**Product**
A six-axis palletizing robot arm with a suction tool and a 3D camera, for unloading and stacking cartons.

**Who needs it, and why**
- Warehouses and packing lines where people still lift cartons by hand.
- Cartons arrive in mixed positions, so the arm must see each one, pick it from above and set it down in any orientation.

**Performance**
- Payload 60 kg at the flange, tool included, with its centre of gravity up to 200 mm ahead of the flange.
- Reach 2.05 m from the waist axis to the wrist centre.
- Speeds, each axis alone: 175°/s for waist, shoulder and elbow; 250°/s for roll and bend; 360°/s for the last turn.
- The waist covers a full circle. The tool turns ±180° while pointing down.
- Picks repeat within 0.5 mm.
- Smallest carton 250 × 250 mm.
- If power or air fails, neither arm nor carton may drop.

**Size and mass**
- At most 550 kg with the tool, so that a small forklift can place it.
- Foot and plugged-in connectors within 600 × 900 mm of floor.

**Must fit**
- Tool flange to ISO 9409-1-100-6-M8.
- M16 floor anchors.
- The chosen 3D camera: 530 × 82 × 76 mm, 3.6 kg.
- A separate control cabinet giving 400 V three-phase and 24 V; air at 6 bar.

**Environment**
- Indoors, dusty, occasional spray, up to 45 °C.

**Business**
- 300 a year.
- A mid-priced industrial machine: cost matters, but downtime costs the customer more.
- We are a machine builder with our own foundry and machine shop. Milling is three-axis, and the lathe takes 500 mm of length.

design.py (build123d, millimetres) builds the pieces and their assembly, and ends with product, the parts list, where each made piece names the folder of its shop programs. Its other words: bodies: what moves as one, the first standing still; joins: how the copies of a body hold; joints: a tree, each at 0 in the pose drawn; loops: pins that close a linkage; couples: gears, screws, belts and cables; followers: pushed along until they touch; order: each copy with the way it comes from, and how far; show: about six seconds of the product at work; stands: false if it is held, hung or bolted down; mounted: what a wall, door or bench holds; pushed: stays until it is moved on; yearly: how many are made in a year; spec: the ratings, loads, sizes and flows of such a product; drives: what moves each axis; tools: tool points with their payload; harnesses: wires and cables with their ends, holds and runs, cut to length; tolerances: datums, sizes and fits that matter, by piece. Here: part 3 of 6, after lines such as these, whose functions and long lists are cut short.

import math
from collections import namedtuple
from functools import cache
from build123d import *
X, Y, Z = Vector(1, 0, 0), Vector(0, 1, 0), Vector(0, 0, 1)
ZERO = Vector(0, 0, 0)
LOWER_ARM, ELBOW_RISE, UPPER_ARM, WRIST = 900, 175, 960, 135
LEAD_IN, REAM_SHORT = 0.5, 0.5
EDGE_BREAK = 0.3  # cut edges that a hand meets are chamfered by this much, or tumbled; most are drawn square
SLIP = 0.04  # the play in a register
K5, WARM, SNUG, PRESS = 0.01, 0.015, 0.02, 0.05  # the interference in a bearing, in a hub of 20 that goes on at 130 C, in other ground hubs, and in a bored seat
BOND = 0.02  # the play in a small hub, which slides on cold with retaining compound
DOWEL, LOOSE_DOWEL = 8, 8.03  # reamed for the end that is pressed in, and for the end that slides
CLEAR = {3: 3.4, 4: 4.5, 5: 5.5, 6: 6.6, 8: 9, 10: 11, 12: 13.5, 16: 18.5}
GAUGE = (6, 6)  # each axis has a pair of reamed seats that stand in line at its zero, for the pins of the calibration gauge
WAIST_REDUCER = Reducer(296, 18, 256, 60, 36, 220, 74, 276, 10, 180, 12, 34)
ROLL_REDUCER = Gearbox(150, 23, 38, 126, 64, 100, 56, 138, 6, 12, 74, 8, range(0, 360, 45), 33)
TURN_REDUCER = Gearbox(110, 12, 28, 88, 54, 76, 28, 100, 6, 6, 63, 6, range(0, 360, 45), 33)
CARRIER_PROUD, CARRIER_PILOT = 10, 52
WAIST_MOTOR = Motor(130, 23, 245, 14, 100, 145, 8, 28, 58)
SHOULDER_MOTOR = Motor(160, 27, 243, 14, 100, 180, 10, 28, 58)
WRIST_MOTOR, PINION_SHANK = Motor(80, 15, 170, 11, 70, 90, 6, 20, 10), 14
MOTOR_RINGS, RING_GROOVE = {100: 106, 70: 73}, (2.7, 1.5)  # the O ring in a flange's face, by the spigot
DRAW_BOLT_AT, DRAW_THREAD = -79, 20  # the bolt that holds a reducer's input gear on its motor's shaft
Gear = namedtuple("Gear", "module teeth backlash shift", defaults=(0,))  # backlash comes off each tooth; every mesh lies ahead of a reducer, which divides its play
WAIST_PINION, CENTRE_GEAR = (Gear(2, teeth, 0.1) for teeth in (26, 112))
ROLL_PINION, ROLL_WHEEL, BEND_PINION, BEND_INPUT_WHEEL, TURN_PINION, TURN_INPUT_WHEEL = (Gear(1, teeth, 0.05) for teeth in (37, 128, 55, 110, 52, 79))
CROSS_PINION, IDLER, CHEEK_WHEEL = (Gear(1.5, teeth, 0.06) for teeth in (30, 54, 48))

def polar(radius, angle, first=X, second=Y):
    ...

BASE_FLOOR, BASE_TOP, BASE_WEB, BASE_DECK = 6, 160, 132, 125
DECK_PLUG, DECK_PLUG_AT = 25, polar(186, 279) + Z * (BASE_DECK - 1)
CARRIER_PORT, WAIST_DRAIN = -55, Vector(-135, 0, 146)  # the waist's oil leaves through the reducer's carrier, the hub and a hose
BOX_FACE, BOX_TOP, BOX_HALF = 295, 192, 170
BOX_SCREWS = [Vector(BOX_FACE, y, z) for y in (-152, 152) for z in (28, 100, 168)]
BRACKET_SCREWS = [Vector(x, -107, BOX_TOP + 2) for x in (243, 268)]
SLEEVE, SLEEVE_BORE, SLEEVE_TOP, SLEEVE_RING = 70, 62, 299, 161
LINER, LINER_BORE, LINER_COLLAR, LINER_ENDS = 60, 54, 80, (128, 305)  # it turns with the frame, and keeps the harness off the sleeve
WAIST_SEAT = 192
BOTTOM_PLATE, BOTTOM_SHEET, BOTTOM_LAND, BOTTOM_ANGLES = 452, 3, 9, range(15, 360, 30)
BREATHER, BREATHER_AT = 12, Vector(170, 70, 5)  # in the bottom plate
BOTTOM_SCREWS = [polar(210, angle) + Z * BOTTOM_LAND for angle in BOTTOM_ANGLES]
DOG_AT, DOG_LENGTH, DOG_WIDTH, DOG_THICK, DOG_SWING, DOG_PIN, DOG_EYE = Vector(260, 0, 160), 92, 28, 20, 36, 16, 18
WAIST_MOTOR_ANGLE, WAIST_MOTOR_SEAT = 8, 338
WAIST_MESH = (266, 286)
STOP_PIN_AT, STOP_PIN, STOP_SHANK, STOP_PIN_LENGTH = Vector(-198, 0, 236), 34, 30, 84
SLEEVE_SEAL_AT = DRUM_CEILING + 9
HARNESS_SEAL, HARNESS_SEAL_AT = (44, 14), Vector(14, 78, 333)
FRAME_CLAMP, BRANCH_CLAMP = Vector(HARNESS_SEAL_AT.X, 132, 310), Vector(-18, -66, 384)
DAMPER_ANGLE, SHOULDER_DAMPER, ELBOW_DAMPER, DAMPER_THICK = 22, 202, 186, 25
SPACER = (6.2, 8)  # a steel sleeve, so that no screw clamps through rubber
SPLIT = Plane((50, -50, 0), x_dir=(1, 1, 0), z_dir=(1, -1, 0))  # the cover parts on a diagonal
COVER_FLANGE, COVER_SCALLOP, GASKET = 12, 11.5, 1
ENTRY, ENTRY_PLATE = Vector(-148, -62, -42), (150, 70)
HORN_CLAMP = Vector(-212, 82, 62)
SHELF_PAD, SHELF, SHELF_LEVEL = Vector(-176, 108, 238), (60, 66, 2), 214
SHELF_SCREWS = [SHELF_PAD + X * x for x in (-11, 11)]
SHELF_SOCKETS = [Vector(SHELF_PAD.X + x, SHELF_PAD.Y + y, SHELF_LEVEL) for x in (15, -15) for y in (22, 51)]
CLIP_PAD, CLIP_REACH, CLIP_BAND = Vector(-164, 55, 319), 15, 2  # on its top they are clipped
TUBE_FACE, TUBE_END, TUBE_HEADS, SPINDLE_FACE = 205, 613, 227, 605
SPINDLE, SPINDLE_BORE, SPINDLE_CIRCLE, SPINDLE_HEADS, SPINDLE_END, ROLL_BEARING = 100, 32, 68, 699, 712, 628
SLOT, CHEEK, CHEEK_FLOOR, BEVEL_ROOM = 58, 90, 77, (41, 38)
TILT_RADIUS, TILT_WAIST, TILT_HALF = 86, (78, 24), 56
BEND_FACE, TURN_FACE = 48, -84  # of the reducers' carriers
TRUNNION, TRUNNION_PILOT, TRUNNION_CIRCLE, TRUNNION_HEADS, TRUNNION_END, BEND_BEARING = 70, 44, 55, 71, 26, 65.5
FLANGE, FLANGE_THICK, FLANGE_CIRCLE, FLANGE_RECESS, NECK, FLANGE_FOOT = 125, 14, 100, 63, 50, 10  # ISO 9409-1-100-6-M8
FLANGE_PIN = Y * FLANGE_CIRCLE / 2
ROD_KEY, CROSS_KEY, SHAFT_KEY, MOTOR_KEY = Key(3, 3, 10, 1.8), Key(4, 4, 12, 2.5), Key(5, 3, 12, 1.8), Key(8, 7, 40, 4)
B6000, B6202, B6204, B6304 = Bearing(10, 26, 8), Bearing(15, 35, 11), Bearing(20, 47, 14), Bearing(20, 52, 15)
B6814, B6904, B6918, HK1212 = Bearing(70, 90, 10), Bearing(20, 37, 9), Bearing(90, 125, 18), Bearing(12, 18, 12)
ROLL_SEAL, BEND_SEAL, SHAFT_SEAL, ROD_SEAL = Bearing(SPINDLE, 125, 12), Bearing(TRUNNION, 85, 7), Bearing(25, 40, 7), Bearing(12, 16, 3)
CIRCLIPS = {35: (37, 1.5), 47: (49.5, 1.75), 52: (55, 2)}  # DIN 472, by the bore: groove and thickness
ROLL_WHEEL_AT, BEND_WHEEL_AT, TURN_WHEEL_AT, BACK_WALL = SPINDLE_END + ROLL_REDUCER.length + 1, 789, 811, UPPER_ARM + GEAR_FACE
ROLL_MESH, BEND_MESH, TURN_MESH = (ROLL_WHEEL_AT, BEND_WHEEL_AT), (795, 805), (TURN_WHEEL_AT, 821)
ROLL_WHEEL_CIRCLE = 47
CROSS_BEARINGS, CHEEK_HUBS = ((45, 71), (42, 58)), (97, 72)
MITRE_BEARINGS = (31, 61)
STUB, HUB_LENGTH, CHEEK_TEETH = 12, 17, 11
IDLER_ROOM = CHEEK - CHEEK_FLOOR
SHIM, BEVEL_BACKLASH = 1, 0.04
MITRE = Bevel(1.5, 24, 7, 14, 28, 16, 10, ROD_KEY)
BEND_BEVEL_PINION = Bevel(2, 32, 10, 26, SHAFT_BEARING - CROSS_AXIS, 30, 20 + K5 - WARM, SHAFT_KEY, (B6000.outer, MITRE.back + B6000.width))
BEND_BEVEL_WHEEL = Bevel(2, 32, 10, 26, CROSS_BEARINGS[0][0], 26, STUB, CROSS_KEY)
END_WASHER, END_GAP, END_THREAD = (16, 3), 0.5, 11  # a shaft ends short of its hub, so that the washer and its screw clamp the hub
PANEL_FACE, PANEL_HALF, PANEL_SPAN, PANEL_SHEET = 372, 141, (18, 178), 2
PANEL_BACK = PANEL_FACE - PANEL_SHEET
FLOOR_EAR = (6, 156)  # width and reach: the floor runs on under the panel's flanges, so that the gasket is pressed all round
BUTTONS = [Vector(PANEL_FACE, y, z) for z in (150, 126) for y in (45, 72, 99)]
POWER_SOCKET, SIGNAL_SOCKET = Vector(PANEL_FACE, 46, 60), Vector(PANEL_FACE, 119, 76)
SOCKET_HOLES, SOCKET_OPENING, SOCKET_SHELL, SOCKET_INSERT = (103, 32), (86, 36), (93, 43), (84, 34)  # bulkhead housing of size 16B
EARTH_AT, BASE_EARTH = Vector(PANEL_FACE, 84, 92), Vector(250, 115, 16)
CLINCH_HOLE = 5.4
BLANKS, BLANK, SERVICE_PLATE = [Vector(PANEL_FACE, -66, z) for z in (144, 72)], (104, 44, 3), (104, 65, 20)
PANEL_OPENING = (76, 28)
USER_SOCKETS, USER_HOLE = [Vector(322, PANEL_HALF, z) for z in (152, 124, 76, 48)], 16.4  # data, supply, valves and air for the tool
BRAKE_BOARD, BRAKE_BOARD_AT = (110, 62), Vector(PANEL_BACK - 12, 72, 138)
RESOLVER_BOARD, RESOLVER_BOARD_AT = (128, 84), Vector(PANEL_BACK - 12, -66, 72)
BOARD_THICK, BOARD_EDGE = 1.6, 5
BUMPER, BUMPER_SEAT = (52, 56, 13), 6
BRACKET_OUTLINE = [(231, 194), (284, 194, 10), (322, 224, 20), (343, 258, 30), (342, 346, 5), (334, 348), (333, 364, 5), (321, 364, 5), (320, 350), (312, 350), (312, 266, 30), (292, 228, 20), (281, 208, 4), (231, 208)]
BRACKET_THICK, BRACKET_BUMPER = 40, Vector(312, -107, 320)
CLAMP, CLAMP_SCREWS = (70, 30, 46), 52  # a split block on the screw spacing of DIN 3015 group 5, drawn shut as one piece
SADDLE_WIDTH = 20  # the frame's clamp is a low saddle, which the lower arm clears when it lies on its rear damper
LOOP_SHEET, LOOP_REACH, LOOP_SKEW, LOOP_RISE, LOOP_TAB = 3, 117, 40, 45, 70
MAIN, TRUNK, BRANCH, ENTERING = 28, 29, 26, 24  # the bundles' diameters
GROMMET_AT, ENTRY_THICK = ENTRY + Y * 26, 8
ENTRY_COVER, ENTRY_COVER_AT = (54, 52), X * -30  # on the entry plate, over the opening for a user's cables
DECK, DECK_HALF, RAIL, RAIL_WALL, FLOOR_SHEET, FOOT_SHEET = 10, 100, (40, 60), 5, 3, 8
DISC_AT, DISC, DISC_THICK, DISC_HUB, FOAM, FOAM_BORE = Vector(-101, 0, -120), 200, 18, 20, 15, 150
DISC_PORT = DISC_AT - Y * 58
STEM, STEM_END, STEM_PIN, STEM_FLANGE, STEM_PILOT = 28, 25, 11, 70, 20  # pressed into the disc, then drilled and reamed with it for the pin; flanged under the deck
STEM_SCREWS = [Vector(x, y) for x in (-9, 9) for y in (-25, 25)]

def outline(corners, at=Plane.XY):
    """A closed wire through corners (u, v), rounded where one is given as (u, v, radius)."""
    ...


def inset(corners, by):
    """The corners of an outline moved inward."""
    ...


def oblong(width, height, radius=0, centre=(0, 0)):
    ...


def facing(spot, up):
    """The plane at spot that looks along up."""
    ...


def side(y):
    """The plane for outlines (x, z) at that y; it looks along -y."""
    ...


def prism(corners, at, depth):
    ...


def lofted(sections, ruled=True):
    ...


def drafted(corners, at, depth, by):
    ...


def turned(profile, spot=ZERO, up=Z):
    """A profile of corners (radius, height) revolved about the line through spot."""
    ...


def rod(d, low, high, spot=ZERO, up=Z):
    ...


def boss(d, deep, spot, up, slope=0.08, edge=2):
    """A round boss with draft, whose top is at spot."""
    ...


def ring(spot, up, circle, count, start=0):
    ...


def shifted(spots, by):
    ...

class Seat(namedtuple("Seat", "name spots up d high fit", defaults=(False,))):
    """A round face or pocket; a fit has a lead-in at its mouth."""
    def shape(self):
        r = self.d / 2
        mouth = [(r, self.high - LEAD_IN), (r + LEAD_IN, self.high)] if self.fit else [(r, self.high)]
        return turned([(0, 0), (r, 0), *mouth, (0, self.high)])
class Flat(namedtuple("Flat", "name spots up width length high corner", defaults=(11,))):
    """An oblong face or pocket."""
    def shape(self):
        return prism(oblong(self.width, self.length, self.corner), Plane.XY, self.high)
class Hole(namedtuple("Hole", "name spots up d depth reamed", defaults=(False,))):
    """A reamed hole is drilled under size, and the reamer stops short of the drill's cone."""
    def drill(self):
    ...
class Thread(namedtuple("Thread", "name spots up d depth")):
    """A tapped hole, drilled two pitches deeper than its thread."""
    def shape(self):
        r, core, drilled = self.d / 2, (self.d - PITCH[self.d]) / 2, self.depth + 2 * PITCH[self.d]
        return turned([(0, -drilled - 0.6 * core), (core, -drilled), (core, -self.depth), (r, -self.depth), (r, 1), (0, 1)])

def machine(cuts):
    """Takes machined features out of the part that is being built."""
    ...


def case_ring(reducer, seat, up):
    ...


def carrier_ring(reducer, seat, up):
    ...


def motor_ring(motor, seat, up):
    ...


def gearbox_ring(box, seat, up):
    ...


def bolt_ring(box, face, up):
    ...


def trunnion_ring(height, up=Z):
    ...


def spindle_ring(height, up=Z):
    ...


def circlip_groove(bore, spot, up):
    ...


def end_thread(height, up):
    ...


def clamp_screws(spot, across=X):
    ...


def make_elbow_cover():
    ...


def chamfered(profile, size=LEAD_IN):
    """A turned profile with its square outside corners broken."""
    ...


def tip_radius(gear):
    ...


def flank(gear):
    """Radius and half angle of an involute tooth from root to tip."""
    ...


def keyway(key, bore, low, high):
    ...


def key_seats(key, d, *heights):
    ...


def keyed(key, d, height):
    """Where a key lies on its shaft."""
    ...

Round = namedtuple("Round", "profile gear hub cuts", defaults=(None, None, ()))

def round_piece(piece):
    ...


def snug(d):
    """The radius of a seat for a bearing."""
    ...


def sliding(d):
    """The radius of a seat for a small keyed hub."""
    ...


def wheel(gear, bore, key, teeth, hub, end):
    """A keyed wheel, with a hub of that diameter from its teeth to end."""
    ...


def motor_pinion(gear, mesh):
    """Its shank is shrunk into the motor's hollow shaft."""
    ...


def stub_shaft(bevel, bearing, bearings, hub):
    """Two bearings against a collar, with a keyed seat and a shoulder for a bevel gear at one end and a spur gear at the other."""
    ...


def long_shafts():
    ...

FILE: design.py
def round_pieces():
    low, high = WAIST_MESH
    shaft, pilot, track = WAIST_MOTOR.shaft - SNUG, (CARRIER_PILOT - SLIP) / 2, (SPINDLE - SLIP) / 2
    collar, groove = WAIST_REDUCER.bore / 2 - 0.1, (SLEEVE_RING - 1.35, SLEEVE_RING + 1.35)
    hub, stem = DISC_AT.Z + DISC_HUB, (STEM_END + PRESS) / 2
    cheek_teeth, cheek_bore, bend_bore = (HUB_LENGTH - CHEEK_TEETH, HUB_LENGTH), STUB, BEND_BEVEL_PINION.bore
    (front, rear), rim, spigot = BEND_MESH, tip_radius(BEND_INPUT_WHEEL), (TRUNNION_PILOT - SLIP) / 2
    mouth, lip = LINER_ENDS
    back, foot, shoulder = FLANGE_THICK - WRIST, TURN_FACE - FLANGE_FOOT, BEND_BEARING + B6814.width
    return {
        "Centre gear": Round(chamfered([(42, low), (tip_radius(CENTRE_GEAR), low), (tip_radius(CENTRE_GEAR), high), (66, high), (63, low + 9), (42, low + 9)]), (CENTRE_GEAR, low, high),
                             cuts=[Hole("screw holes", ring(Z * (low + 9), Z, 106, 6), Z, CLEAR[8], 10)]),
        "Waist pinion": Round(chamfered([(shaft / 2, low), (tip_radius(WAIST_PINION), low), (tip_radius(WAIST_PINION), high), (22, high), (22, WAIST_MOTOR_SEAT - 8), (shaft / 2, WAIST_MOTOR_SEAT - 8)]),
                              (WAIST_PINION, low, high), (MOTOR_KEY, shaft)),
        "Roll pinion": motor_pinion(ROLL_PINION, ROLL_MESH),
        "Long pinion": motor_pinion(BEND_PINION, BEND_MESH),
        "Short pinion": motor_pinion(TURN_PINION, TURN_MESH),
        "Roll wheel": Round(chamfered([(B6904.outer / 2, ROLL_WHEEL_AT), (tip_radius(ROLL_WHEEL), ROLL_WHEEL_AT), (tip_radius(ROLL_WHEEL), BEND_WHEEL_AT), (B6904.outer / 2, BEND_WHEEL_AT)]),
                            (ROLL_WHEEL, *ROLL_MESH), cuts=[Hole("screw holes", ring(Z * BEND_WHEEL_AT, Z, ROLL_WHEEL_CIRCLE, 6), Z, CLEAR[4], 13)]),
        "Bend input wheel": Round(chamfered([(bend_bore / 2, BEND_WHEEL_AT), (13, BEND_WHEEL_AT), (13, BEND_WHEEL_AT + 1), (17, BEND_WHEEL_AT + 1), (17, front), (rim, front), (rim, rear), (16, rear),
                                             (16, TURN_WHEEL_AT - 1), (bend_bore / 2, TURN_WHEEL_AT - 1)]),
                                  (BEND_INPUT_WHEEL, *BEND_MESH), (SHAFT_KEY, bend_bore)),
        "Turn input wheel": wheel(TURN_INPUT_WHEEL, B6000.bore + K5 + BOND, ROD_KEY, TURN_MESH, 18, BACK_WALL - SHIM),  # it slides over the seat of the bearing behind it
        "Spindle": Round(chamfered([(SPINDLE_BORE / 2, SPINDLE_FACE), (track, SPINDLE_FACE), (track, ROLL_BEARING - 2.5), (track - 1, ROLL_BEARING), (snug(B6918.bore), ROLL_BEARING),
                                    (snug(B6918.bore), ROLL_BEARING + B6918.width), (44.5, ROLL_BEARING + B6918.width + 2), (44.5, SPINDLE_END), (pilot, SPINDLE_END), (pilot, SPINDLE_END + 3), (SHAFT_SEAL.outer / 2, SPINDLE_END + 3),
                                    (SHAFT_SEAL.outer / 2, SPINDLE_END - 5), (SPINDLE_BORE / 2, SPINDLE_END - 5)]),
                         cuts=[Seat("counterbores", spindle_ring(SPINDLE_HEADS), Z, 14, SPINDLE_END - SPINDLE_HEADS), Hole("screw holes", spindle_ring(SPINDLE_HEADS), Z, CLEAR[8], 42),
                               Hole("screw holes", spindle_ring(SPINDLE_FACE), -Z, CLEAR[8], 54), Thread("carrier threads", bolt_ring(ROLL_REDUCER, Z * SPINDLE_END, Z), Z, 8, 17)]),
        "Bend cross shaft": stub_shaft(BEND_BEVEL_WHEEL, B6204, CROSS_BEARINGS[0], CHEEK_HUBS[0]),
        "Turn cross shaft": stub_shaft(MITRE, B6204, CROSS_BEARINGS[1], CHEEK_HUBS[1]),
        "Mitre shaft": stub_shaft(MITRE, B6202, MITRE_BEARINGS, CHEEK_HUBS[1]),
        "Cross pinion": wheel(CROSS_PINION, cheek_bore, CROSS_KEY, cheek_teeth, 21, 0),
        "Cheek wheel": wheel(CHEEK_WHEEL, cheek_bore, CROSS_KEY, cheek_teeth, 21, 0),
        "Idler": Round(chamfered([(HK1212.outer / 2, 0.2), (12, 0.2), (12, 1), (tip_radius(IDLER), 1), (tip_radius(IDLER), 1 + CHEEK_TEETH), (12, 1 + CHEEK_TEETH), (12, IDLER_ROOM - 0.2),
                                  (HK1212.outer / 2, IDLER_ROOM - 0.2)]), (IDLER, 1, 1 + CHEEK_TEETH)),
        "Trunnion": Round(chamfered([(B6202.outer / 2, TRUNNION_END), (spigot, TRUNNION_END), (spigot, TILT_HALF), (snug(TRUNNION) - 0.6, TILT_HALF), (snug(TRUNNION), TILT_HALF + 2), (snug(TRUNNION), shoulder),
                                     (TRUNNION / 2 + 2.5, shoulder), (TRUNNION / 2 + 2.5, CHEEK_FLOOR), (15, CHEEK_FLOOR), (15, CHEEK_HUBS[1]), (B6202.outer / 2, CHEEK_HUBS[1])]),
                          cuts=[Seat("counterbores", trunnion_ring(TRUNNION_HEADS), Z, 10, CHEEK_FLOOR - TRUNNION_HEADS), circlip_groove(B6202.outer, Z * MITRE_BEARINGS[0], -Z),
                                Hole("screw holes", trunnion_ring(TRUNNION_HEADS), Z, CLEAR[5], TRUNNION_HEADS - TILT_HALF + 1)]),
        "Tool flange": Round(chamfered([(0, 7 - WRIST), (FLANGE_RECESS / 2, 7 - WRIST), (FLANGE_RECESS / 2, -WRIST), (FLANGE / 2, -WRIST), (FLANGE / 2, back), (NECK / 2 + 3, back), (NECK / 2, back + 3),
                                        (NECK / 2, foot - 3), (NECK / 2 + 3, foot), (TURN_REDUCER.carrier / 2, foot), (TURN_REDUCER.carrier / 2, TURN_FACE), (pilot, TURN_FACE), (pilot, TURN_FACE + 3),
                                        (0, TURN_FACE + 3)]),
                             cuts=[Thread("tool threads", ring(Z * -WRIST, Z, FLANGE_CIRCLE, 6), -Z, 8, FLANGE_THICK + 3), Hole("pin hole", [FLANGE_PIN - Z * WRIST], -Z, 8, FLANGE_THICK + 1, True),
                                   Thread("carrier threads", bolt_ring(TURN_REDUCER, Z * TURN_FACE, Z), Z, 6, FLANGE_FOOT + 2)]),
        **long_shafts(),
        "Cable sleeve": Round([(SLEEVE_BORE / 2 + 2, BASE_WEB), (SLEEVE / 2 - 0.5, BASE_WEB), ((SLEEVE + PRESS) / 2, BASE_WEB + 2), ((SLEEVE + PRESS) / 2, 156), (collar, 156),
                               (collar, groove[0]), (35.5, groove[0]), (35.5, groove[1]), (collar, groove[1]), (collar, 165), (SLEEVE / 2, 168),
                               (SLEEVE / 2, SLEEVE_TOP - 2), (SLEEVE / 2 - 1, SLEEVE_TOP), (SLEEVE_BORE / 2 + 2, SLEEVE_TOP), (SLEEVE_BORE / 2, SLEEVE_TOP - 4), (SLEEVE_BORE / 2, BASE_WEB + 4)]),
        "Cable liner": Round([(LINER_BORE / 2 + 1.5, mouth), (LINER / 2 - LEAD_IN, mouth), (LINER / 2, mouth + LEAD_IN), (LINER / 2, SLEEVE_SEAL_AT), (LINER_COLLAR / 2 + 0.05, SLEEVE_SEAL_AT),
                              (LINER_COLLAR / 2 + 0.05, lip - LEAD_IN), (LINER_COLLAR / 2 - 0.45, lip), (LINER_BORE / 2 + 5, lip), (LINER_BORE / 2 + 1.5, lip - 4), (LINER_BORE / 2, lip - 9),
                              (LINER_BORE / 2, mouth + 4)]),
        "Stop pin": Round(chamfered([(0, -STOP_PIN_LENGTH), (STOP_PIN / 2, -STOP_PIN_LENGTH), (STOP_PIN / 2, 0), ((STOP_SHANK + PRESS) / 2, 0), ((STOP_SHANK + PRESS) / 2, 40), (0, 40)], 0.8)),
        "Dog pin": Round(chamfered([(0, -21), ((DOG_PIN + PRESS) / 2, -21), ((DOG_PIN + PRESS) / 2, 0), (DOG_EYE / 2 - 0.1, 0), (DOG_EYE / 2 - 0.1, DOG_THICK + 1), (13, DOG_THICK + 1), (13, DOG_THICK + 6),
                                    (0, DOG_THICK + 6)])),
        "Guide sleeve": Round(chamfered([(9, 0), (15 + PRESS / 2, 0), (15 + PRESS / 2, 15), (9, 15)])),
        "Centring ring": Round(chamfered([(20, -DECK), (25 + PRESS / 2, -DECK), (25 + PRESS / 2, 0), ((FLANGE_RECESS - SLIP) / 2, 0), ((FLANGE_RECESS - SLIP) / 2, 6), (20, 6)])),
        "Suction stem": Round(chamfered([(0, hub - 24), (stem, hub - 24), (stem, hub), (STEM / 2, hub), (STEM / 2, -DECK - 17), (STEM / 2 + 5, -DECK - 12), (STEM_FLANGE / 2, -DECK - 12), (STEM_FLANGE / 2, -DECK),
                                         ((STEM_PILOT - SLIP) / 2, -DECK), ((STEM_PILOT - SLIP) / 2, -2), (0, -2)]),
                              cuts=[Thread("screw threads", shifted(STEM_SCREWS, Z * -DECK), Z, 8, 15), Hole("pin hole", [Vector(STEM_END / 2, 0, hub - STEM_PIN)], X, DOWEL, STEM_END + 1, True)]),
        "Suction disc": Round(chamfered([(0, -DISC_THICK), (DISC / 2, -DISC_THICK), (DISC / 2, 0), (20, 0), (20, DISC_HUB), (0, DISC_HUB)], 1),
                              cuts=[Seat("stem bore", [Z * (DISC_HUB - 25)], Z, STEM_END, 25, True), Thread("vacuum port", [DISC_PORT - DISC_AT], Z, 12, DISC_THICK + 4),
                                    Hole("pin hole", [Vector(20, 0, DISC_HUB - STEM_PIN)], X, DOWEL, 41, True)]),
    }


ROUND = round_pieces()


def make_centre_gear():
    return round_piece(ROUND["Centre gear"])


def make_waist_pinion():
    return round_piece(ROUND["Waist pinion"])


def make_short_pinion():
    return round_piece(ROUND["Short pinion"])


def make_long_pinion():
    return round_piece(ROUND["Long pinion"])


def make_roll_wheel():
    return round_piece(ROUND["Roll wheel"])


def make_bend_input_wheel():
    return round_piece(ROUND["Bend input wheel"])


def make_turn_input_wheel():
    return round_piece(ROUND["Turn input wheel"])


def make_roll_pinion():
    return round_piece(ROUND["Roll pinion"])


def make_bend_cross_shaft():
    return round_piece(ROUND["Bend cross shaft"])


def make_turn_cross_shaft():
    return round_piece(ROUND["Turn cross shaft"])


def make_spindle():
    return round_piece(ROUND["Spindle"])


def make_cross_pinion():
    return round_piece(ROUND["Cross pinion"])


def make_idler():
    return round_piece(ROUND["Idler"])


def make_cheek_wheel():
    return round_piece(ROUND["Cheek wheel"])


def make_trunnion():
    return round_piece(ROUND["Trunnion"])


def make_mitre_shaft():
    return round_piece(ROUND["Mitre shaft"])


def make_tool_flange():
    return round_piece(ROUND["Tool flange"])


def make_bend_shaft():
    return round_piece(ROUND["Bend shaft"])


def make_bend_shaft_tail():
    return round_piece(ROUND["Bend shaft tail"])


def make_turn_shaft():
    return round_piece(ROUND["Turn shaft"])


def make_turn_shaft_tail():
    return round_piece(ROUND["Turn shaft tail"])


def make_cable_sleeve():
    return round_piece(ROUND["Cable sleeve"])


def make_cable_liner():
    return round_piece(ROUND["Cable liner"])


def make_stop_pin():
    return round_piece(ROUND["Stop pin"])


def make_dog_pin():
    return round_piece(ROUND["Dog pin"])


def make_guide_sleeve():
    return round_piece(ROUND["Guide sleeve"])


def make_centring_ring():
    return round_piece(ROUND["Centring ring"])


def make_suction_stem():
    return round_piece(ROUND["Suction stem"])


def make_suction_disc():
    return round_piece(ROUND["Suction disc"])


# ======== Bought units and standard parts

def make_bevel_gear(bevel):
    """Apex at the origin, back toward +z. The teeth stand a quarter pitch from the keyway, so that two gears mesh with their keys in line."""
    cone = math.pi / 4
    virtual, back = Gear(bevel.module, bevel.teeth / math.cos(cone), BEVEL_BACKLASH), bevel.back - SHIM
    reach, pitch = bevel.module * bevel.teeth / 2 / math.sin(cone), virtual.module * virtual.teeth / 2
    along, up = Vector(math.sin(cone), 0, math.cos(cone)), Vector(math.cos(cone), 0, -math.sin(cone))
    small, steps = 1 - bevel.face / reach, flank(virtual)[-3:]

    def section(size):
        rise, fall = ([(along * reach + polar(r, way * a, up, Y) - up * pitch) * size for r, a in [(pitch - 1.6 * bevel.module, steps[0][1]), *steps]] for way in (-1, 1))
        return Wire([Edge.make_line(*rise[:2]), Edge.make_three_point_arc(*rise[1:]), Edge.make_line(rise[-1], fall[-1]), Edge.make_three_point_arc(*fall[:0:-1]),
                     Edge.make_line(fall[1], fall[0]), Edge.make_line(fall[0], rise[0])])
    root = along * reach - up * 1.25 * bevel.module
    toe, heel = root * (bevel.toe / root.Z), root * 1.01
    with BuildPart() as gear:
        add(turned([(bevel.bore / 2, toe.Z), (toe.X, toe.Z), (heel.X, heel.Z), (heel.X - 1, heel.Z + 3), (bevel.hub / 2 + 3, heel.Z + 5), (bevel.hub / 2 + 3, back - 1),
                    (bevel.hub / 2, back), (bevel.bore / 2, back)]))
        add(keyway(bevel.key, bevel.bore, 0, bevel.back), mode=Mode.SUBTRACT)
        if bevel.pocket:
            d, floor = bevel.pocket
            add([rod(d, 0, floor), rod(d - 3, 0, floor + 1)], mode=Mode.SUBTRACT)
        with PolarLocations(0, bevel.teeth, 90 / bevel.teeth):
            add(Solid.make_loft([section(1), section(small)], True))
    return gear.part


def make_ball_ring(bearing, inner):
    """One ring of a ball bearing; the inner one carries the balls, as a plain band."""
    bore, outer, width = bearing.bore / 2, bearing.outer / 2, bearing.width
    room, gap = outer - bore, 0 if inner else 0.03
    back, land = (bore, bore + 0.3 * room) if inner else (outer, outer - 0.27 * room)
    half = 0.28 * width + gap
    with BuildPart() as race:
        add(turned([(back, 0, 0.5), (land, 0), (land, width / 2 - half), (outer - 0.16 * room + gap, width / 2 - half), (outer - 0.16 * room + gap, width / 2 + half), (land, width / 2 + half),
                    (land, width), (back, width, 0.5)]))
    return race.part


def make_bush(bore, outer, length):
    with BuildPart() as bush:
        add(turned(chamfered([(bore / 2, 0), (outer / 2, 0), (outer / 2, length), (bore / 2, length)], 0.3)))
    return bush.part

def make_shim(bore, outer):
    """DIN 988"""
    with BuildPart() as shim:
        with BuildSketch():
            Circle(outer / 2)
            Circle(bore / 2 + 0.05, mode=Mode.SUBTRACT)
        extrude(amount=SHIM)
    return shim.part


def make_end_washer():
    outer, thick = END_WASHER
    with BuildPart() as washer:
        add(turned([(2.15, 0), (outer / 2, 0), (outer / 2, thick, 0.5), (4.48, thick), (2.15, thick - 2.33)]))
    return washer.part


def make_end_screw():
    """ISO 10642, M4 x 12"""
    with BuildPart() as screw:
        add(turned([(0, -12), (1.6, -12), (2, -11.6), (2, -2.48), (4.48, 0), (0, 0)]))
        add(hexagon(2.5, -1.5, 0), mode=Mode.SUBTRACT)
    return screw.part


def make_lip_seal(shaft, outer, width):
    """Its air side lies on z = 0."""
    section = [(0.93, 0), (1, 0.1), (1, 0.9), (0.93, 1), (0.72, 1), (0.72, 0.28), (0.36, 0.28), (0.36, 0.95), (0.23, 0.95), (0, 0.72), (0.2, 0.28), (0.22, 0)]
    with BuildPart() as seal:
        add(turned([(shaft / 2 + a * (outer - shaft) / 2, b * width) for a, b in section]))
    return seal.part


def make_o_ring(bore, cord):
    with BuildPart() as o_ring:
        Torus((bore + cord) / 2, cord / 2)
    return o_ring.part


def make_circlip(bore):
    groove, thick = CIRCLIPS[bore]
    with BuildPart() as clip:
        with BuildSketch():
            Circle(groove / 2)
            with Locations((0.8, 0)):
                Circle(0.44 * bore, mode=Mode.SUBTRACT)
            with Locations((bore / 2, 0)):
                Rectangle(10, bore / 4, mode=Mode.SUBTRACT)
        extrude(amount=thick)
    return clip.part


def make_key(key):
    with BuildPart() as part:
        with BuildSketch():
            SlotOverall(key.length, key.width, rotation=90)
        extrude(amount=key.height)
    return part.part


def hexagon(across, low, high):
    return prism([(p.X, p.Y) for p in ring(ZERO, Z, across / math.cos(math.pi / 6), 6)], Plane.XY.offset(low), high - low)


@cache
def make_cap_screw(d, length):
    """ISO 4762"""
    head, key = {3: (5.5, 2.5), 4: (7, 3), 5: (8.5, 4), 6: (10, 5), 8: (13, 6), 10: (16, 8), 12: (18, 10)}[d]
    with BuildPart() as screw:
        add(turned([(0, -length), (d / 2 - 0.5, -length), (d / 2, 0.5 - length), (d / 2, 0), (head / 2, 0), (head / 2, 0.9 * d), (head / 2 - 0.1 * d, d), (0, d)]))
        add(hexagon(key, 0.45 * d, d), mode=Mode.SUBTRACT)
    return screw.part


def make_button_screw(length=12):
    """ISO 7380, M6"""
    with BuildPart() as screw:
        add(turned([(0, -length), (2.4, -length), (3, 0.6 - length), (3, 0), (5.25, 0), (5.25, 0.5), (3.9, 2.6, 3), (2.1, 3.3), (0, 3.3)]))
        add(hexagon(4, 1.2, 3.3), mode=Mode.SUBTRACT)
    return screw.part


def make_nut(d, across, high):
    with BuildPart() as nut:
        add(hexagon(across, 0, high))
        add(turned([(d / 2, 0), (across / 2 - 0.2, 0), (across * 0.7, high / 4), (across * 0.7, 0.75 * high), (across / 2 - 0.2, high), (d / 2, high)]), mode=Mode.INTERSECT)
    return nut.part


def make_clinch_nut():
    with BuildPart() as nut:
        add(turned([(2, -1.4), (CLINCH_HOLE / 2, -1.4), (CLINCH_HOLE / 2, 0), (4, 0), (4, 2.6), (2, 2.6)]))
    return nut.part


def make_oil_plug():
    with BuildPart() as plug:
        add(turned([(0, -10), (6, -10), (6, 0), (10, 0), (10, 5, 1), (0, 5)]))
        add(hexagon(6, -1, 5), mode=Mode.SUBTRACT)
    return plug.part


def make_drain_coupling():
    with BuildPart() as coupling:
        add(turned([(0, -10), (6, -10), (6, 0), (9, 0), (9, 20, 3), (0, 20)]))
        add(hexagon(22, 0, 8))
    return coupling.part


def make_drain_hose():
    """From its nipple in the hub, over the deck and down into the front foot's notch."""
    bend, reach, drop = 36, 78, 70
    with BuildPart() as hose:
        with BuildLine(Plane.XZ):
            FilletPolyline((-12, 0), (-22, 0), (-reach, -12), (-reach, -drop), radius=bend)
        with BuildSketch(Plane.YZ.offset(-12)):
            Circle(7)
        sweep()
        add([rod(12, -10, 2, ZERO, -X), facing(ZERO, -X) * hexagon(17, 2, 12), Pos(-reach, 0, -drop) * hexagon(19, -16, 0)])
    return hose.part


def make_reducer_case(reducer):
    inner, body, rim = reducer.carrier / 2 + 0.03, (reducer.spigot - SLIP) / 2, reducer.flange / 2
    with BuildPart() as case:
        add(turned([(inner, -reducer.back), (body - 2, -reducer.back), (body - 1, -14), (body, -12), (body, -8), (body - 2.4, -8), (body - 2.4, -4), (body, -4), (body, 0), (rim, 0),
                    (rim, reducer.thick, 1), (body, reducer.thick), (body, reducer.face - 7, 2), (inner, reducer.face - 7), (inner, 12), (inner + 5, 12), (inner + 5, -24), (inner, -24)]))
        add([rod(CLEAR[reducer.case_screw], 0, reducer.thick, spot) for spot in case_ring(reducer, ZERO, Z)], mode=Mode.SUBTRACT)
    return case.part


def make_reducer_carrier(reducer):
    """With its cycloid discs, as a plain band that runs in the case's pin ring."""
    r = (reducer.carrier - SLIP) / 2
    middle = [(reducer.bore / 2, reducer.face), (reducer.bore / 2, -31.9), (70.05, -31.9), (70.05, -44.1), (65.05, -44.1), (65.05, 2 - reducer.back)]
    if not reducer.bore:
        middle = [(0, reducer.face), (0, 9), (23.05, 9), (23.05, 2 - reducer.back)]
    with BuildPart() as carrier:
        add(turned([(r, 2 - reducer.back), (r, -23.95), (r + 5, -23.95), (r + 5, 11.95), (r, 11.95), (r, reducer.face, 1), *middle]))
        add([rod(reducer.carrier_screw, -24, 0, spot) for spot in carrier_ring(reducer, Z * reducer.face, Z)], mode=Mode.SUBTRACT)
        if reducer is WAIST_REDUCER:
            add(rod(10, -32, reducer.face, X * CARRIER_PORT), mode=Mode.SUBTRACT)
    return carrier.part


def make_waist_reducer_input():
    top = WAIST_SEAT - WAIST_MESH[0]
    with BuildPart() as hub:
        add(turned([(37, -32), (70, -32), (70, -44), (65, -44), (65, top), (42 - SLIP / 2, top), (42 - SLIP / 2, top - 7, 1), (37, top - 7)]))
        add([rod(8, 0, 20, spot) for spot in ring(Z * top, Z, 106, 6)], mode=Mode.SUBTRACT)
    return hub.part


def make_input_gear():
    """The input gear of a solid reducer, in the motor's frame. The draw bolt pulls its floor against the end of the shaft."""
    bore, floor = (SHOULDER_MOTOR.shaft + BOND) / 2, -SHOULDER_MOTOR.reach
    with BuildPart() as gear:
        add(turned([(bore + LEAD_IN, -9), (23, -9), (23, -88, 2), (7, -88), (7, DRAW_BOLT_AT), (CLEAR[8] / 2, DRAW_BOLT_AT), (CLEAR[8] / 2, floor), (bore, floor), (bore, -10)]))
        add(keyway(MOTOR_KEY, SHOULDER_MOTOR.shaft, floor, -9), mode=Mode.SUBTRACT)
    return gear.part


def bolt_heads(box):
    return bolt_ring(box, Z * (box.length - box.bolt - 1), Z)


def make_gearbox_case(box):
    inner, body, rim = box.carrier / 2 + 0.03, (box.body - SLIP) / 2, box.flange / 2
    with BuildPart() as case:
        add(turned([(inner, CARRIER_PROUD), (body, CARRIER_PROUD, 1), (body, box.near), (rim, box.near), (rim, box.far), (body, box.far), (body, box.length, 1), (inner, box.length),
                    (inner, box.far - 2), (inner + 4, box.far - 2), (inner + 4, box.near + 2), (inner, box.near + 2)]))
        add([rod(CLEAR[box.case_screw], box.near, box.far, spot) for spot in gearbox_ring(box, ZERO, Z)], mode=Mode.SUBTRACT)
        if box is TURN_REDUCER:  # the zero gauge reaches its pin hole through the tool flange's
            add(rod(GAUGE[0], box.near, box.far, FLANGE_PIN), mode=Mode.SUBTRACT)
    return case.part


def make_gearbox_carrier(box):
    """With its cycloid discs and main bearings, as a plain band that runs in the case."""
    r, hub, near, far = (box.carrier - SLIP) / 2, box.hub / 2 + 0.03, box.near + 2.05, box.far - 2.05
    way = SPINDLE_BORE / 2 if box is ROLL_REDUCER else 0
    with BuildPart() as carrier:
        add(turned([(CARRIER_PILOT / 2, 0), (r, 0, 0.5), (r, near), (r + 4, near), (r + 4, far), (r, far), (r, box.length), (hub, box.length), (hub, 20.05), (hub + 2, 20.05), (hub + 2, 9.95),
                    (way, 9.95), (way, 4), (CARRIER_PILOT / 2, 4)]))
        add([rod(d, *ends, spot) for spot in bolt_heads(box) for d, ends in ((CLEAR[box.bolt], (-box.length, 0)), (1.75 * box.bolt, (0, 10)))], mode=Mode.SUBTRACT)
    return carrier.part


def make_gearbox_input(box, shoulder, d, length, key):
    """The eccentric shaft, with a stub for a keyed hub of that length."""
    r, end = box.hub / 2, shoulder + length - END_GAP
    with BuildPart() as shaft:
        add(turned([(0, 10), (r + 2, 10), (r + 2, 20), (r, 20), (r, shoulder), (sliding(d), shoulder), (sliding(d), end, 0.5), (0, end)]))
        machine([key_seats(key, d, shoulder + length / 2), end_thread(end, Z)])
    return shaft.part


def make_roll_reducer_input():
    """A hollow eccentric shaft, with a pilot and threads for its wheel."""
    r, bore, face, pilot = ROLL_REDUCER.hub / 2, SPINDLE_BORE / 2, ROLL_WHEEL_AT - SPINDLE_END, (B6904.outer - SNUG) / 2
    with BuildPart() as shaft:
        add(turned([(bore, 10), (r + 2, 10), (r + 2, 20), (r, 20), (r, face), (pilot, face), (pilot, face + 2, 0.5), (bore, face + 2)]))
        add([rod(4, -10, 0, spot) for spot in ring(Z * face, Z, ROLL_WHEEL_CIRCLE, 6)], mode=Mode.SUBTRACT)
    return shaft.part


def motor_rooms(motor):
    """The bore of a motor's case, and where its stator, brake and resolver begin and end."""
    return motor.side - 14 - motor.side // 10, *((round(motor.length * a), round(motor.length * b)) for a, b in ((0.12, 0.6), (0.64, 0.78), (0.84, 0.92)))


def motor_sockets(motor):
    """The power socket and the resolver socket, and the way they face."""
    if motor is WRIST_MOTOR:
        return [Vector(0, y, motor.length + 10) for y in (-13, 13)], Z
    return [Vector(motor.side / 2 + 16, y, motor.length - 36) for y in (-14, 14)], X


def make_motor_case(motor):
    h, notch, pilot = motor.side / 2, motor.side / 2 - motor.corner, (motor.spigot - SLIP) / 2
    section = [(*tuple(polar(u, 90 * k) + polar(v, 90 * k + 90))[:2], r) for k in range(4) for u, v, r in ((h, notch - 8, 4), (notch, notch, motor.screw + 4), (notch - 8, h, 4))]
    bore, _, _, resolver = motor_rooms(motor)
    seam, lid = round(0.72 * motor.length), motor.length - 4
    sockets, way = motor_sockets(motor)
    with BuildPart() as case:
        add(prism(oblong(motor.side, motor.side, motor.flange + 2), Plane.XY, motor.flange))
        add(prism(inset(section, 1), Plane.XY, lid))
        add([prism(section, Plane.XY.offset(low), high - low) for low, high in ((motor.flange, seam - 1), (seam, lid - 1), (lid, motor.length))])
        if motor is SHOULDER_MOTOR:  # cooling ribs
            add([prism(oblong(4, 4, 0, (u * h, v)), Plane.XY.offset(motor.flange + 12), seam - motor.flange - 24) for u in (-1, 1) for v in range(-36, 37, 9)], mode=Mode.SUBTRACT)
        add([boss(7, 3, Vector(u * (notch - 12), v * (h - 7), motor.length + 2.5), Z) for u in (-1, 1) for v in (-1, 1)])
        add([boss(7, 3, Vector(u * (h - 7), v * (notch - 12), motor.length + 2.5), Z) for u, v in ((1, 1), (1, -1), (-1, 0))])
        add(turned([(0, -7), (pilot, -7, 1), (pilot, 0), (0, 0)]))
        add(turned(oblong(*RING_GROOVE, 0, (MOTOR_RINGS[motor.spigot] / 2 + 1, RING_GROOVE[1] / 2))), mode=Mode.SUBTRACT)
        if way == X:
            add(drafted(oblong(62, 42, 18), facing((sockets[0] + sockets[1]) / 2 - X * 17, X), 8, 2))
            add([boss(6, 3, (sockets[0] + sockets[1]) / 2 + Vector(-6.5, 0, z), X) for z in (-14, 14)])
        add([boss(22, 12, spot, way) for spot in sockets])
        add([rod(CLEAR[motor.screw], 0, motor.flange, spot) for spot in motor_ring(motor, ZERO, Z)], mode=Mode.SUBTRACT)
        journal = motor.shaft / 2 + 2.03
        add(turned([(0, -7), (journal, -7), (journal, 16), (bore / 2, 16), (bore / 2, resolver[0] - 8), (10.03, resolver[0] - 8), (10.03, resolver[0]), (26, resolver[0]), (26, lid), (0, lid)]), mode=Mode.SUBTRACT)
    return case.part


def make_motor_rotor(motor):
    bore, (low, high), _, resolver = motor_rooms(motor)
    shaft, magnets = motor.shaft / 2, round(bore * 0.32)
    with BuildPart() as rotor:
        add(turned([(0, -motor.reach), (shaft, -motor.reach, 1), (shaft, -8), (shaft + 2, -8), (shaft + 2, 16.1), (shaft + 5, 16.1), (shaft + 5, low), (magnets, low), (magnets, high), (10, high),
                    (10, resolver[1]), (0, resolver[1])]))
        if motor is WRIST_MOTOR:
            add(rod(PINION_SHANK, -motor.reach, 14), mode=Mode.SUBTRACT)
        else:
            add(keyed(MOTOR_KEY, motor.shaft, -34) * make_key(MOTOR_KEY))
            add(rod(8, 0, DRAW_THREAD, Z * -motor.reach), mode=Mode.SUBTRACT)
    return rotor.part


def make_motor_stator(motor):
    bore, (low, high), _, _ = motor_rooms(motor)
    gap, back = round(bore * 0.32) + 0.6, bore / 2
    with BuildPart() as stator:
        add(turned([(gap, low), (back - 3, low, 2), (back - 3, low + 8), (back, low + 8), (back, high - 8), (back - 3, high - 8), (back - 3, high, 2), (gap, high)]))
    return stator.part


def make_motor_brake(motor):
    bore, _, (low, high), _ = motor_rooms(motor)
    with BuildPart() as brake:
        add(turned([(10.3, low), (bore / 2 - 4, low), (bore / 2 - 4, low + 3), (bore / 2 - 9, low + 3), (bore / 2 - 9, low + 7), (bore / 2, low + 7), (bore / 2, high), (10.3, high)]))
    return brake.part


def make_motor_resolver(motor):
    low, high = motor_rooms(motor)[3]
    with BuildPart() as resolver:
        add(turned([(10.3, low), (26, low), (26, high - 4), (20, high - 4), (20, high), (10.3, high)]))
    return resolver.part


def make_cable_clamp(bundle):
    with BuildPart() as clamp:
        add(prism(oblong(*CLAMP[:2], 5), Plane.XY, CLAMP[2]))
        flare = CLAMP[1] / 2
        add(turned([(0, -flare), (bundle / 2 + 3, -flare), (bundle / 2, 6 - flare), (bundle / 2, flare - 6), (bundle / 2 + 3, flare), (0, flare)], Z * CLAMP[2] / 2, Y), mode=Mode.SUBTRACT)
        add([rod(CLEAR[6], 0, CLAMP[2], spot) for spot in clamp_screws(ZERO)], mode=Mode.SUBTRACT)
    return clamp.part


def make_saddle_clamp():
    """With its rubber lining."""
    r, end = MAIN / 2, CLAMP[0] / 2
    half = [(r, MAIN, r), (r, 0, 2 * CLIP_BAND), (end, 0), (end, CLIP_BAND), (r + CLIP_BAND, CLIP_BAND, CLIP_BAND), (r + CLIP_BAND, MAIN + CLIP_BAND, r + CLIP_BAND)]
    with BuildPart() as saddle:
        add(prism([*half, *((-u, *rest) for u, *rest in half[::-1])], Plane.XZ.offset(-SADDLE_WIDTH / 2), SADDLE_WIDTH))
        add([rod(CLEAR[6], 0, CLIP_BAND, spot) for spot in clamp_screws(ZERO)], mode=Mode.SUBTRACT)
    return saddle.part


def make_deck_plug():
    r = DECK_PLUG / 2
    with BuildPart() as plug:
        add(turned([(0, -8), (r - 1, -8), (r, -6), (r, 0), (18, 0), (17, 4, 2), (0, 5)]))
    return plug.part


def make_line_clip(bundle):
    """DIN 3016, with its rubber lining."""
    r = bundle / 2 + CLIP_BAND
    with BuildPart() as clip:
        with BuildSketch(Plane.YZ):
            with Locations(((7 - CLIP_REACH) / 2, CLIP_BAND / 2)):
                Rectangle(CLIP_REACH + 7, CLIP_BAND)
            with Locations((-CLIP_REACH, r)):
                Circle(r)
                Circle(bundle / 2, mode=Mode.SUBTRACT)
        extrude(amount=6, both=True)
        add(rod(CLEAR[5], 0, CLIP_BAND), mode=Mode.SUBTRACT)
    return clip.part


def make_grommet():
    with BuildPart() as grommet:
        add(turned([(ENTERING / 2, -3, 2), (20, -3), (20, 0), (17, 0), (17, ENTRY_THICK), (22, ENTRY_THICK), (19, ENTRY_THICK + 8, 2), (ENTERING / 2, ENTRY_THICK + 8, 2)]))
    return grommet.part


def make_harness_seal():
    """Its lip snaps behind the hood's wall; the harness is potted where it passes."""
    r, wall = HARNESS_SEAL[0] / 2, HARNESS_SEAL[1]
    with BuildPart() as grommet:
        add(turned([(MAIN / 2, -wall - 2, 1.5), (r - 1, -wall - 2), (r + 0.5, -wall), (r, -wall), (r, 0), (r + 3, 0), (r + 2, 5, 1.5), (MAIN / 2, 5, 1.5)]))
    return grommet.part


def make_breather():
    """Its barb snaps behind the plate."""
    r = BREATHER / 2
    with BuildPart() as plug:
        add(turned([(0, -2.5), (r + 3, -2.5, 1), (r + 3, 0), (r, 0), (r, BOTTOM_SHEET), (r + 0.7, BOTTOM_SHEET), (r - 0.7, BOTTOM_SHEET + 2.5), (r - 2, BOTTOM_SHEET + 2.5),
                    (r - 2, -1.5), (0, -1.5)]))
    return plug.part


# ======== Sheet pieces

# A strip with parallel bends. path: corners (u, v) of its middle line in the plane at; it reaches depth along that plane's normal
Strip = namedtuple("Strip", "path at depth thick")


def folded(strip):
    """The strip, bent with an inside radius of one thickness."""
    spots, t = [Vector(*corner) for corner in strip.path], strip.thick
    ways = [(b - a).normalized() for a, b in zip(spots, spots[1:])]
    faces = []
    for hand in (1, -1):
        corners = []
        for spot, before, after in zip(spots, ways[:1] + ways, ways + ways[-1:]):
            moved, turn = spot + Z.cross(before + after) * (hand * t / 2 / (1 + before.dot(after))), before.cross(after).Z * hand
            corners.append((moved.X, moved.Y, *([t if turn > 0 else 2 * t] if abs(turn) > 1e-6 else [])))
        faces += corners[::hand]
    return prism(faces, strip.at, strip.depth)


def plate(corners, thick, holes=()):
    """A flat piece on z = 0; holes are (diameter, spots)."""
    with BuildPart() as part:
        with BuildSketch():
            add(Face(outline(corners)))
            for d, spots in holes:
                with Locations(*((spot.X, spot.Y) for spot in spots)):
                    Circle(d / 2, mode=Mode.SUBTRACT)
        extrude(amount=thick, dir=Z)
    return part.part


def corner_spots(size, edge, centre=ZERO, first=X, second=Y):
    return [centre + first * u * (size[0] / 2 - edge) + second * v * (size[1] / 2 - edge) for u in (-1, 1) for v in (-1, 1)]


def standoffs():
    return [Vector(PANEL_BACK, spot.Y, spot.Z) for size, at in ((BRAKE_BOARD, BRAKE_BOARD_AT), (RESOLVER_BOARD, RESOLVER_BOARD_AT)) for spot in corner_spots(size, BOARD_EDGE, at, Y, Z)]


def panel_screws():
    return [spot for at, size in zip(BLANKS, (BLANK, SERVICE_PLATE)) for spot in corner_spots(size, 6, at, Y, Z)] + corner_spots(SOCKET_HOLES, 0, POWER_SOCKET, Y, Z)


BOX_FLANGE = BOX_FACE + GASKET + PANEL_SHEET / 2
PANEL_STRIP = Strip([(x, way * y) for way in (-1, 1) for x, y in [(PANEL_FACE - 1, PANEL_HALF - 1), (BOX_FLANGE, PANEL_HALF - 1), (BOX_FLANGE, 162)][::way]],
                    Plane.XY.offset(PANEL_SPAN[0]), PANEL_SPAN[1] - PANEL_SPAN[0], PANEL_SHEET)
HOOD_STRIP = Strip([(BOX_FACE + GASKET, PANEL_SPAN[1] + 1), (384, PANEL_SPAN[1] + 1), (398, PANEL_SPAN[1] - 6)], side(156), 312, PANEL_SHEET)
GUARD_X = HORN_CLAMP.X - CLAMP[2] - 1.5
GUARD_STRIP = Strip([(GUARD_X, 101), (GUARD_X, -8), (GUARD_X - 30, -8)], Plane.XY.offset(-4), 104, 3)
LOOP_BEND, LOOP_WAY = FRAME_CLAMP + Vector(0, LOOP_REACH, LOOP_SHEET / 2), polar(1, LOOP_SKEW, Y, X)
LOOP_ACROSS, LOOP_SLOPE = LOOP_WAY.cross(Z), polar(1, LOOP_RISE, LOOP_WAY, Z)
LOOP_SEAT = Plane(LOOP_BEND + LOOP_SLOPE * LOOP_TAB, x_dir=LOOP_ACROSS, z_dir=LOOP_ACROSS.cross(LOOP_SLOPE)).offset(LOOP_SHEET / 2)
LOOP_STRIP = Strip([(-150, 0), (0, 0), tuple(polar(LOOP_TAB + CLAMP[1] / 2, LOOP_RISE))[:2]], Plane(LOOP_BEND - LOOP_ACROSS * 40, x_dir=LOOP_WAY, z_dir=LOOP_ACROSS), 160, LOOP_SHEET)
SHELF_STRIP = Strip([(SHELF_PAD.Y + 1, SHELF_PAD.Z + 12), (SHELF_PAD.Y + 1, SHELF_LEVEL - 1), (SHELF_PAD.Y + SHELF[1], SHELF_LEVEL - 1)], Plane.YZ.offset(SHELF_PAD.X - SHELF[0] / 2), *SHELF[::2])


def connector_panel_blank():
    with BuildPart() as panel:
        add(folded(PANEL_STRIP))
        for d, spots in ((CLEAR[6], BOX_SCREWS), (12, BUTTONS), (20.5, [SIGNAL_SOCKET]), (CLEAR[3], standoffs())):
            add([rod(d, -4, 4, spot, X) for spot in spots], mode=Mode.SUBTRACT)
        add([prism(oblong(*size, 2), facing(at + X, -X), 4) for size, at in ((SOCKET_OPENING, POWER_SOCKET), *((PANEL_OPENING, at) for at in BLANKS))], mode=Mode.SUBTRACT)
        add([rod(USER_HOLE, -4, 4, spot, Y) for spot in USER_SOCKETS], mode=Mode.SUBTRACT)
    return panel.part


def connector_panel_cuts():
    return [Hole("holes for the clinch nuts", panel_screws(), X, CLINCH_HOLE, 4), Thread("thread for the earth screw", [EARTH_AT], X, 4, 4)]


def make_connector_panel():
    with BuildPart() as panel:
        add(connector_panel_blank())
        ends = panel.faces().sort_by(Axis.Y)
        chamfer(ends[0].edges() + ends[-1].edges(), EDGE_BREAK)
        machine(connector_panel_cuts())
    return panel.part


def make_connector_hood():
    with BuildPart() as hood:
        add(folded(HOOD_STRIP))
        across = hood.edges().filter_by(Axis.Y).sort_by(Axis.X)
        chamfer([edge for edge in hood.edges() if edge not in across[2:-2]], EDGE_BREAK)
    return hood.part


def connector_floor_blank():
    edge, (width, reach) = (PANEL_FACE - BOX_FACE - GASKET) / 2, FLOOR_EAR
    half = [(edge, PANEL_HALF), (width - edge, PANEL_HALF), (width - edge, reach), (-edge, reach)]
    return plate([(x, hand * y, 2) for hand in (1, -1) for x, y in half[::hand]], PANEL_SHEET)


def make_connector_floor():
    with BuildPart() as floor:
        add(connector_floor_blank())
        chamfer(floor.faces().filter_by(Plane.XY).edges(), EDGE_BREAK)
    return floor.part


def bottom_disc(thick, opening, at=ZERO):
    with BuildPart() as bottom:
        with BuildSketch():
            Circle(BOTTOM_PLATE / 2)
            with Locations(*((spot.X, spot.Y) for spot in BOTTOM_SCREWS)):
                Circle(CLEAR[6] / 2, mode=Mode.SUBTRACT)
            with Locations((at.X, at.Y)):
                Circle(opening / 2, mode=Mode.SUBTRACT)
        extrude(amount=thick)
    return bottom.part


def make_bottom_plate():
    return bottom_disc(BOTTOM_SHEET, BREATHER, BREATHER_AT)


def make_bottom_gasket():
    return bottom_disc(GASKET, 400)


def stop_dog_blank():
    with BuildPart() as dog:
        with BuildSketch(), Locations((-DOG_LENGTH / 2, 0)):
            SlotCenterToCenter(DOG_LENGTH, DOG_WIDTH)
        extrude(amount=DOG_THICK)
    return dog.part


def stop_dog_cuts():
    return [Hole("eye", [Z * DOG_THICK], Z, DOG_EYE, DOG_THICK + 1)]


def make_stop_dog():
    with BuildPart() as dog:
        add(stop_dog_blank())
        machine(stop_dog_cuts())
    return dog.part


def make_box_gasket():
    with BuildPart() as gasket:
        add(plate(oblong(324, 168, 4, (0, 98)), GASKET, [(CLEAR[6], [Vector(spot.Y, spot.Z) for spot in BOX_SCREWS])]))
        add(prism(oblong(278, 138, 4, (0, 100)), Plane.XY, GASKET), mode=Mode.SUBTRACT)
    return gasket.part


def make_blanking_plate():
    return plate(oblong(*BLANK[:2], 5), BLANK[2], [(CLEAR[4], corner_spots(BLANK, 6))])


def service_plate_blank():
    return prism(oblong(*SERVICE_PLATE[1:], 3), Plane.YZ.offset(-SERVICE_PLATE[0] / 2), SERVICE_PLATE[0])


def service_plate_cuts():
    half = SERVICE_PLATE[2] / 2
    return [Flat("hollow", [Z * (half - 4)], -Z, 80, 50, 2 * half - 4), Hole("screw holes", corner_spots(SERVICE_PLATE, 6, Z * -half), -Z, CLEAR[4], 2 * half + 1)]


def make_service_plate():
    with BuildPart() as cover:
        add(service_plate_blank())
        machine(service_plate_cuts())
    return cover.part


def panel_gasket(size):
    with BuildPart() as gasket:
        add(plate(oblong(*size[:2], 5), GASKET, [(CLEAR[4], corner_spots(size, 6))]))
        add(prism(oblong(*PANEL_OPENING, 2), Plane.XY, GASKET), mode=Mode.SUBTRACT)
    return gasket.part


def make_plate_gasket():
    return panel_gasket(BLANK)


def make_service_gasket():
    return panel_gasket(SERVICE_PLATE)


def make_socket_shelf():
    with BuildPart() as shelf:
        add(folded(SHELF_STRIP))
        add([rod(CLEAR[6], -1, 3, spot, Y) for spot in SHELF_SCREWS] + [rod(USER_HOLE, -3, 1, spot) for spot in SHELF_SOCKETS], mode=Mode.SUBTRACT)
    return shelf.part


def make_cover_gasket():
    with BuildPart() as gasket:
        extrude(SPLIT.offset(GASKET).to_local_coords(make_elbow_cover().faces().filter_by(SPLIT).sort_by(SortBy.AREA)[-1]), GASKET, Z)
    return gasket.part


def entry_plate_blank():
    return plate(oblong(*ENTRY_PLATE, 9), ENTRY_THICK, [(CLEAR[6], corner_spots(ENTRY_PLATE, 9)), (34, [X * (GROMMET_AT - ENTRY).Y, ENTRY_COVER_AT])])


def entry_plate_cuts():
    return [Thread("cover threads", corner_spots(ENTRY_COVER, 6, ENTRY_COVER_AT + Z * ENTRY_THICK), Z, 4, ENTRY_THICK + 2)]


def make_entry_plate():
    with BuildPart() as entry:
        add(entry_plate_blank())
        machine(entry_plate_cuts())
    return entry.part


def make_entry_cover():
    return plate(oblong(*ENTRY_COVER, 5), 3, [(CLEAR[4], corner_spots(ENTRY_COVER, 6))])


def make_loop_bracket():
    wide, long = CLAMP[0] / 2, CLAMP[1] / 2
    foot = [FRAME_CLAMP + Vector(x, y) for x, y in ((-wide, -long), (wide, -long), (wide, long))]
    tab = [LOOP_BEND + LOOP_ACROSS * hand * wide + LOOP_WAY * along for hand in (1, -1) for along in (-long, 2 * LOOP_TAB)[::hand]]
    with BuildPart() as bracket:
        add(folded(LOOP_STRIP))
        add(prism([(spot.X, spot.Y, 5) for spot in foot + tab], Plane.XY.offset(FRAME_CLAMP.Z), 120), mode=Mode.INTERSECT)
        fillet(bracket.edges().filter_by(Axis(ZERO, LOOP_SEAT.z_dir)).sort_by(Axis.Z)[-2:], 5)
        add([rod(CLEAR[6], 0, 60, spot) for spot in clamp_screws(FRAME_CLAMP)], mode=Mode.SUBTRACT)
        add([rod(CLEAR[6], -LOOP_SHEET, 0, spot, LOOP_SEAT.z_dir) for spot in clamp_screws(LOOP_SEAT.origin, LOOP_ACROSS)], mode=Mode.SUBTRACT)
    return bracket.part


def make_cable_guard():
    with BuildPart() as guard:
        add(folded(GUARD_STRIP))
        add(prism([(-12, 42), (4, 42), (64, 100), (-12, 100)], Plane.YZ.offset(GUARD_X + 5), -40), mode=Mode.SUBTRACT)
        add([rod(CLEAR[6], 0, 60, spot, -X) for spot in clamp_screws(HORN_CLAMP, Z)] + [rod(12, -12, 0, Vector(GUARD_X - 18, 0, 26), Y)], mode=Mode.SUBTRACT)
    return guard.part


def bumper_bracket_cuts():
    """In the plate's own frame: x back, y up."""
    return [Hole("screw holes", [Vector(spot.X, 208, BRACKET_THICK / 2) for spot in BRACKET_SCREWS], Y, CLEAR[8], 15),
            Thread("bumper thread", [Vector(BRACKET_BUMPER.X, BRACKET_BUMPER.Z, BRACKET_THICK / 2)], -X, 6, 14)]


def make_bumper_bracket():
    with BuildPart() as bracket:
        add(plate(BRACKET_OUTLINE, BRACKET_THICK))
        machine(bumper_bracket_cuts())
    return bracket.part


def make_bumper():
    with BuildPart() as bumper:
        add(drafted(oblong(*BUMPER[:2], 6), Plane.XY, BUMPER[2], 0.5))
        fillet(bumper.edges().group_by(Axis.Z)[-1], 2)
        add(turned([(0, 0), (SPACER[1] / 2, 0), (SPACER[1] / 2, BUMPER_SEAT), (6, BUMPER_SEAT), (6.5, BUMPER[2]), (0, BUMPER[2])]), mode=Mode.SUBTRACT)
    return bumper.part


def make_damper():
    with BuildPart() as damper:
        add(drafted([(0, -16, 3), (0, 16, 3), (-24, 21, 6), (-45, 8, 4), (-45, -8, 4), (-24, -21, 6)], Plane.XY, DAMPER_THICK, 0.5))
        fillet(damper.edges().group_by(Axis.Z)[-1], 2)
        add(rod(SPACER[1], 0, DAMPER_THICK, X * -26), mode=Mode.SUBTRACT)
    return damper.part


def make_brake_board():
    return plate(oblong(*BRAKE_BOARD), BOARD_THICK, [(3.2, corner_spots(BRAKE_BOARD, BOARD_EDGE))])


def make_resolver_board():
    return plate(oblong(*RESOLVER_BOARD), BOARD_THICK, [(3.2, corner_spots(RESOLVER_BOARD, BOARD_EDGE))])


def make_power_socket():
    with BuildPart() as socket:
        add(plate(oblong(113, 44, 4), 3, [(CLEAR[4], corner_spots(SOCKET_HOLES, 0))]))
        add(prism(oblong(*SOCKET_SHELL, 5), Plane.XY, 26))
        add(prism(oblong(*SOCKET_INSERT, 3), Plane.XY, -8))
        add(prism(oblong(*SOCKET_INSERT, 3), Plane.XY.offset(11), 15), mode=Mode.SUBTRACT)
    return socket.part


def make_power_plug():
    with BuildPart() as plug:
        add(lofted([(oblong(w, h, 6), Plane.XY.offset(z)) for z, w, h in ((26, *SOCKET_SHELL), (66, 91, 42), (82, 56, 40))]))
        add(turned([(0, 82), (14, 82), (14, 104), (17, 104), (17, 128, 4), (9, 128), (9, 120), (0, 120)]))
        add([hexagon(34, 90, 100), prism(oblong(*SOCKET_INSERT, 3), Plane.XY.offset(12), 14)])
    return plug.part


def make_signal_socket():
    with BuildPart() as socket:
        add(turned([(0, -12), (10, -12), (10, 0), (14, 0), (14, 4), (11.5, 4), (11.5, 24), (9.5, 24), (9.5, 10), (0, 10)]))
    return socket.part
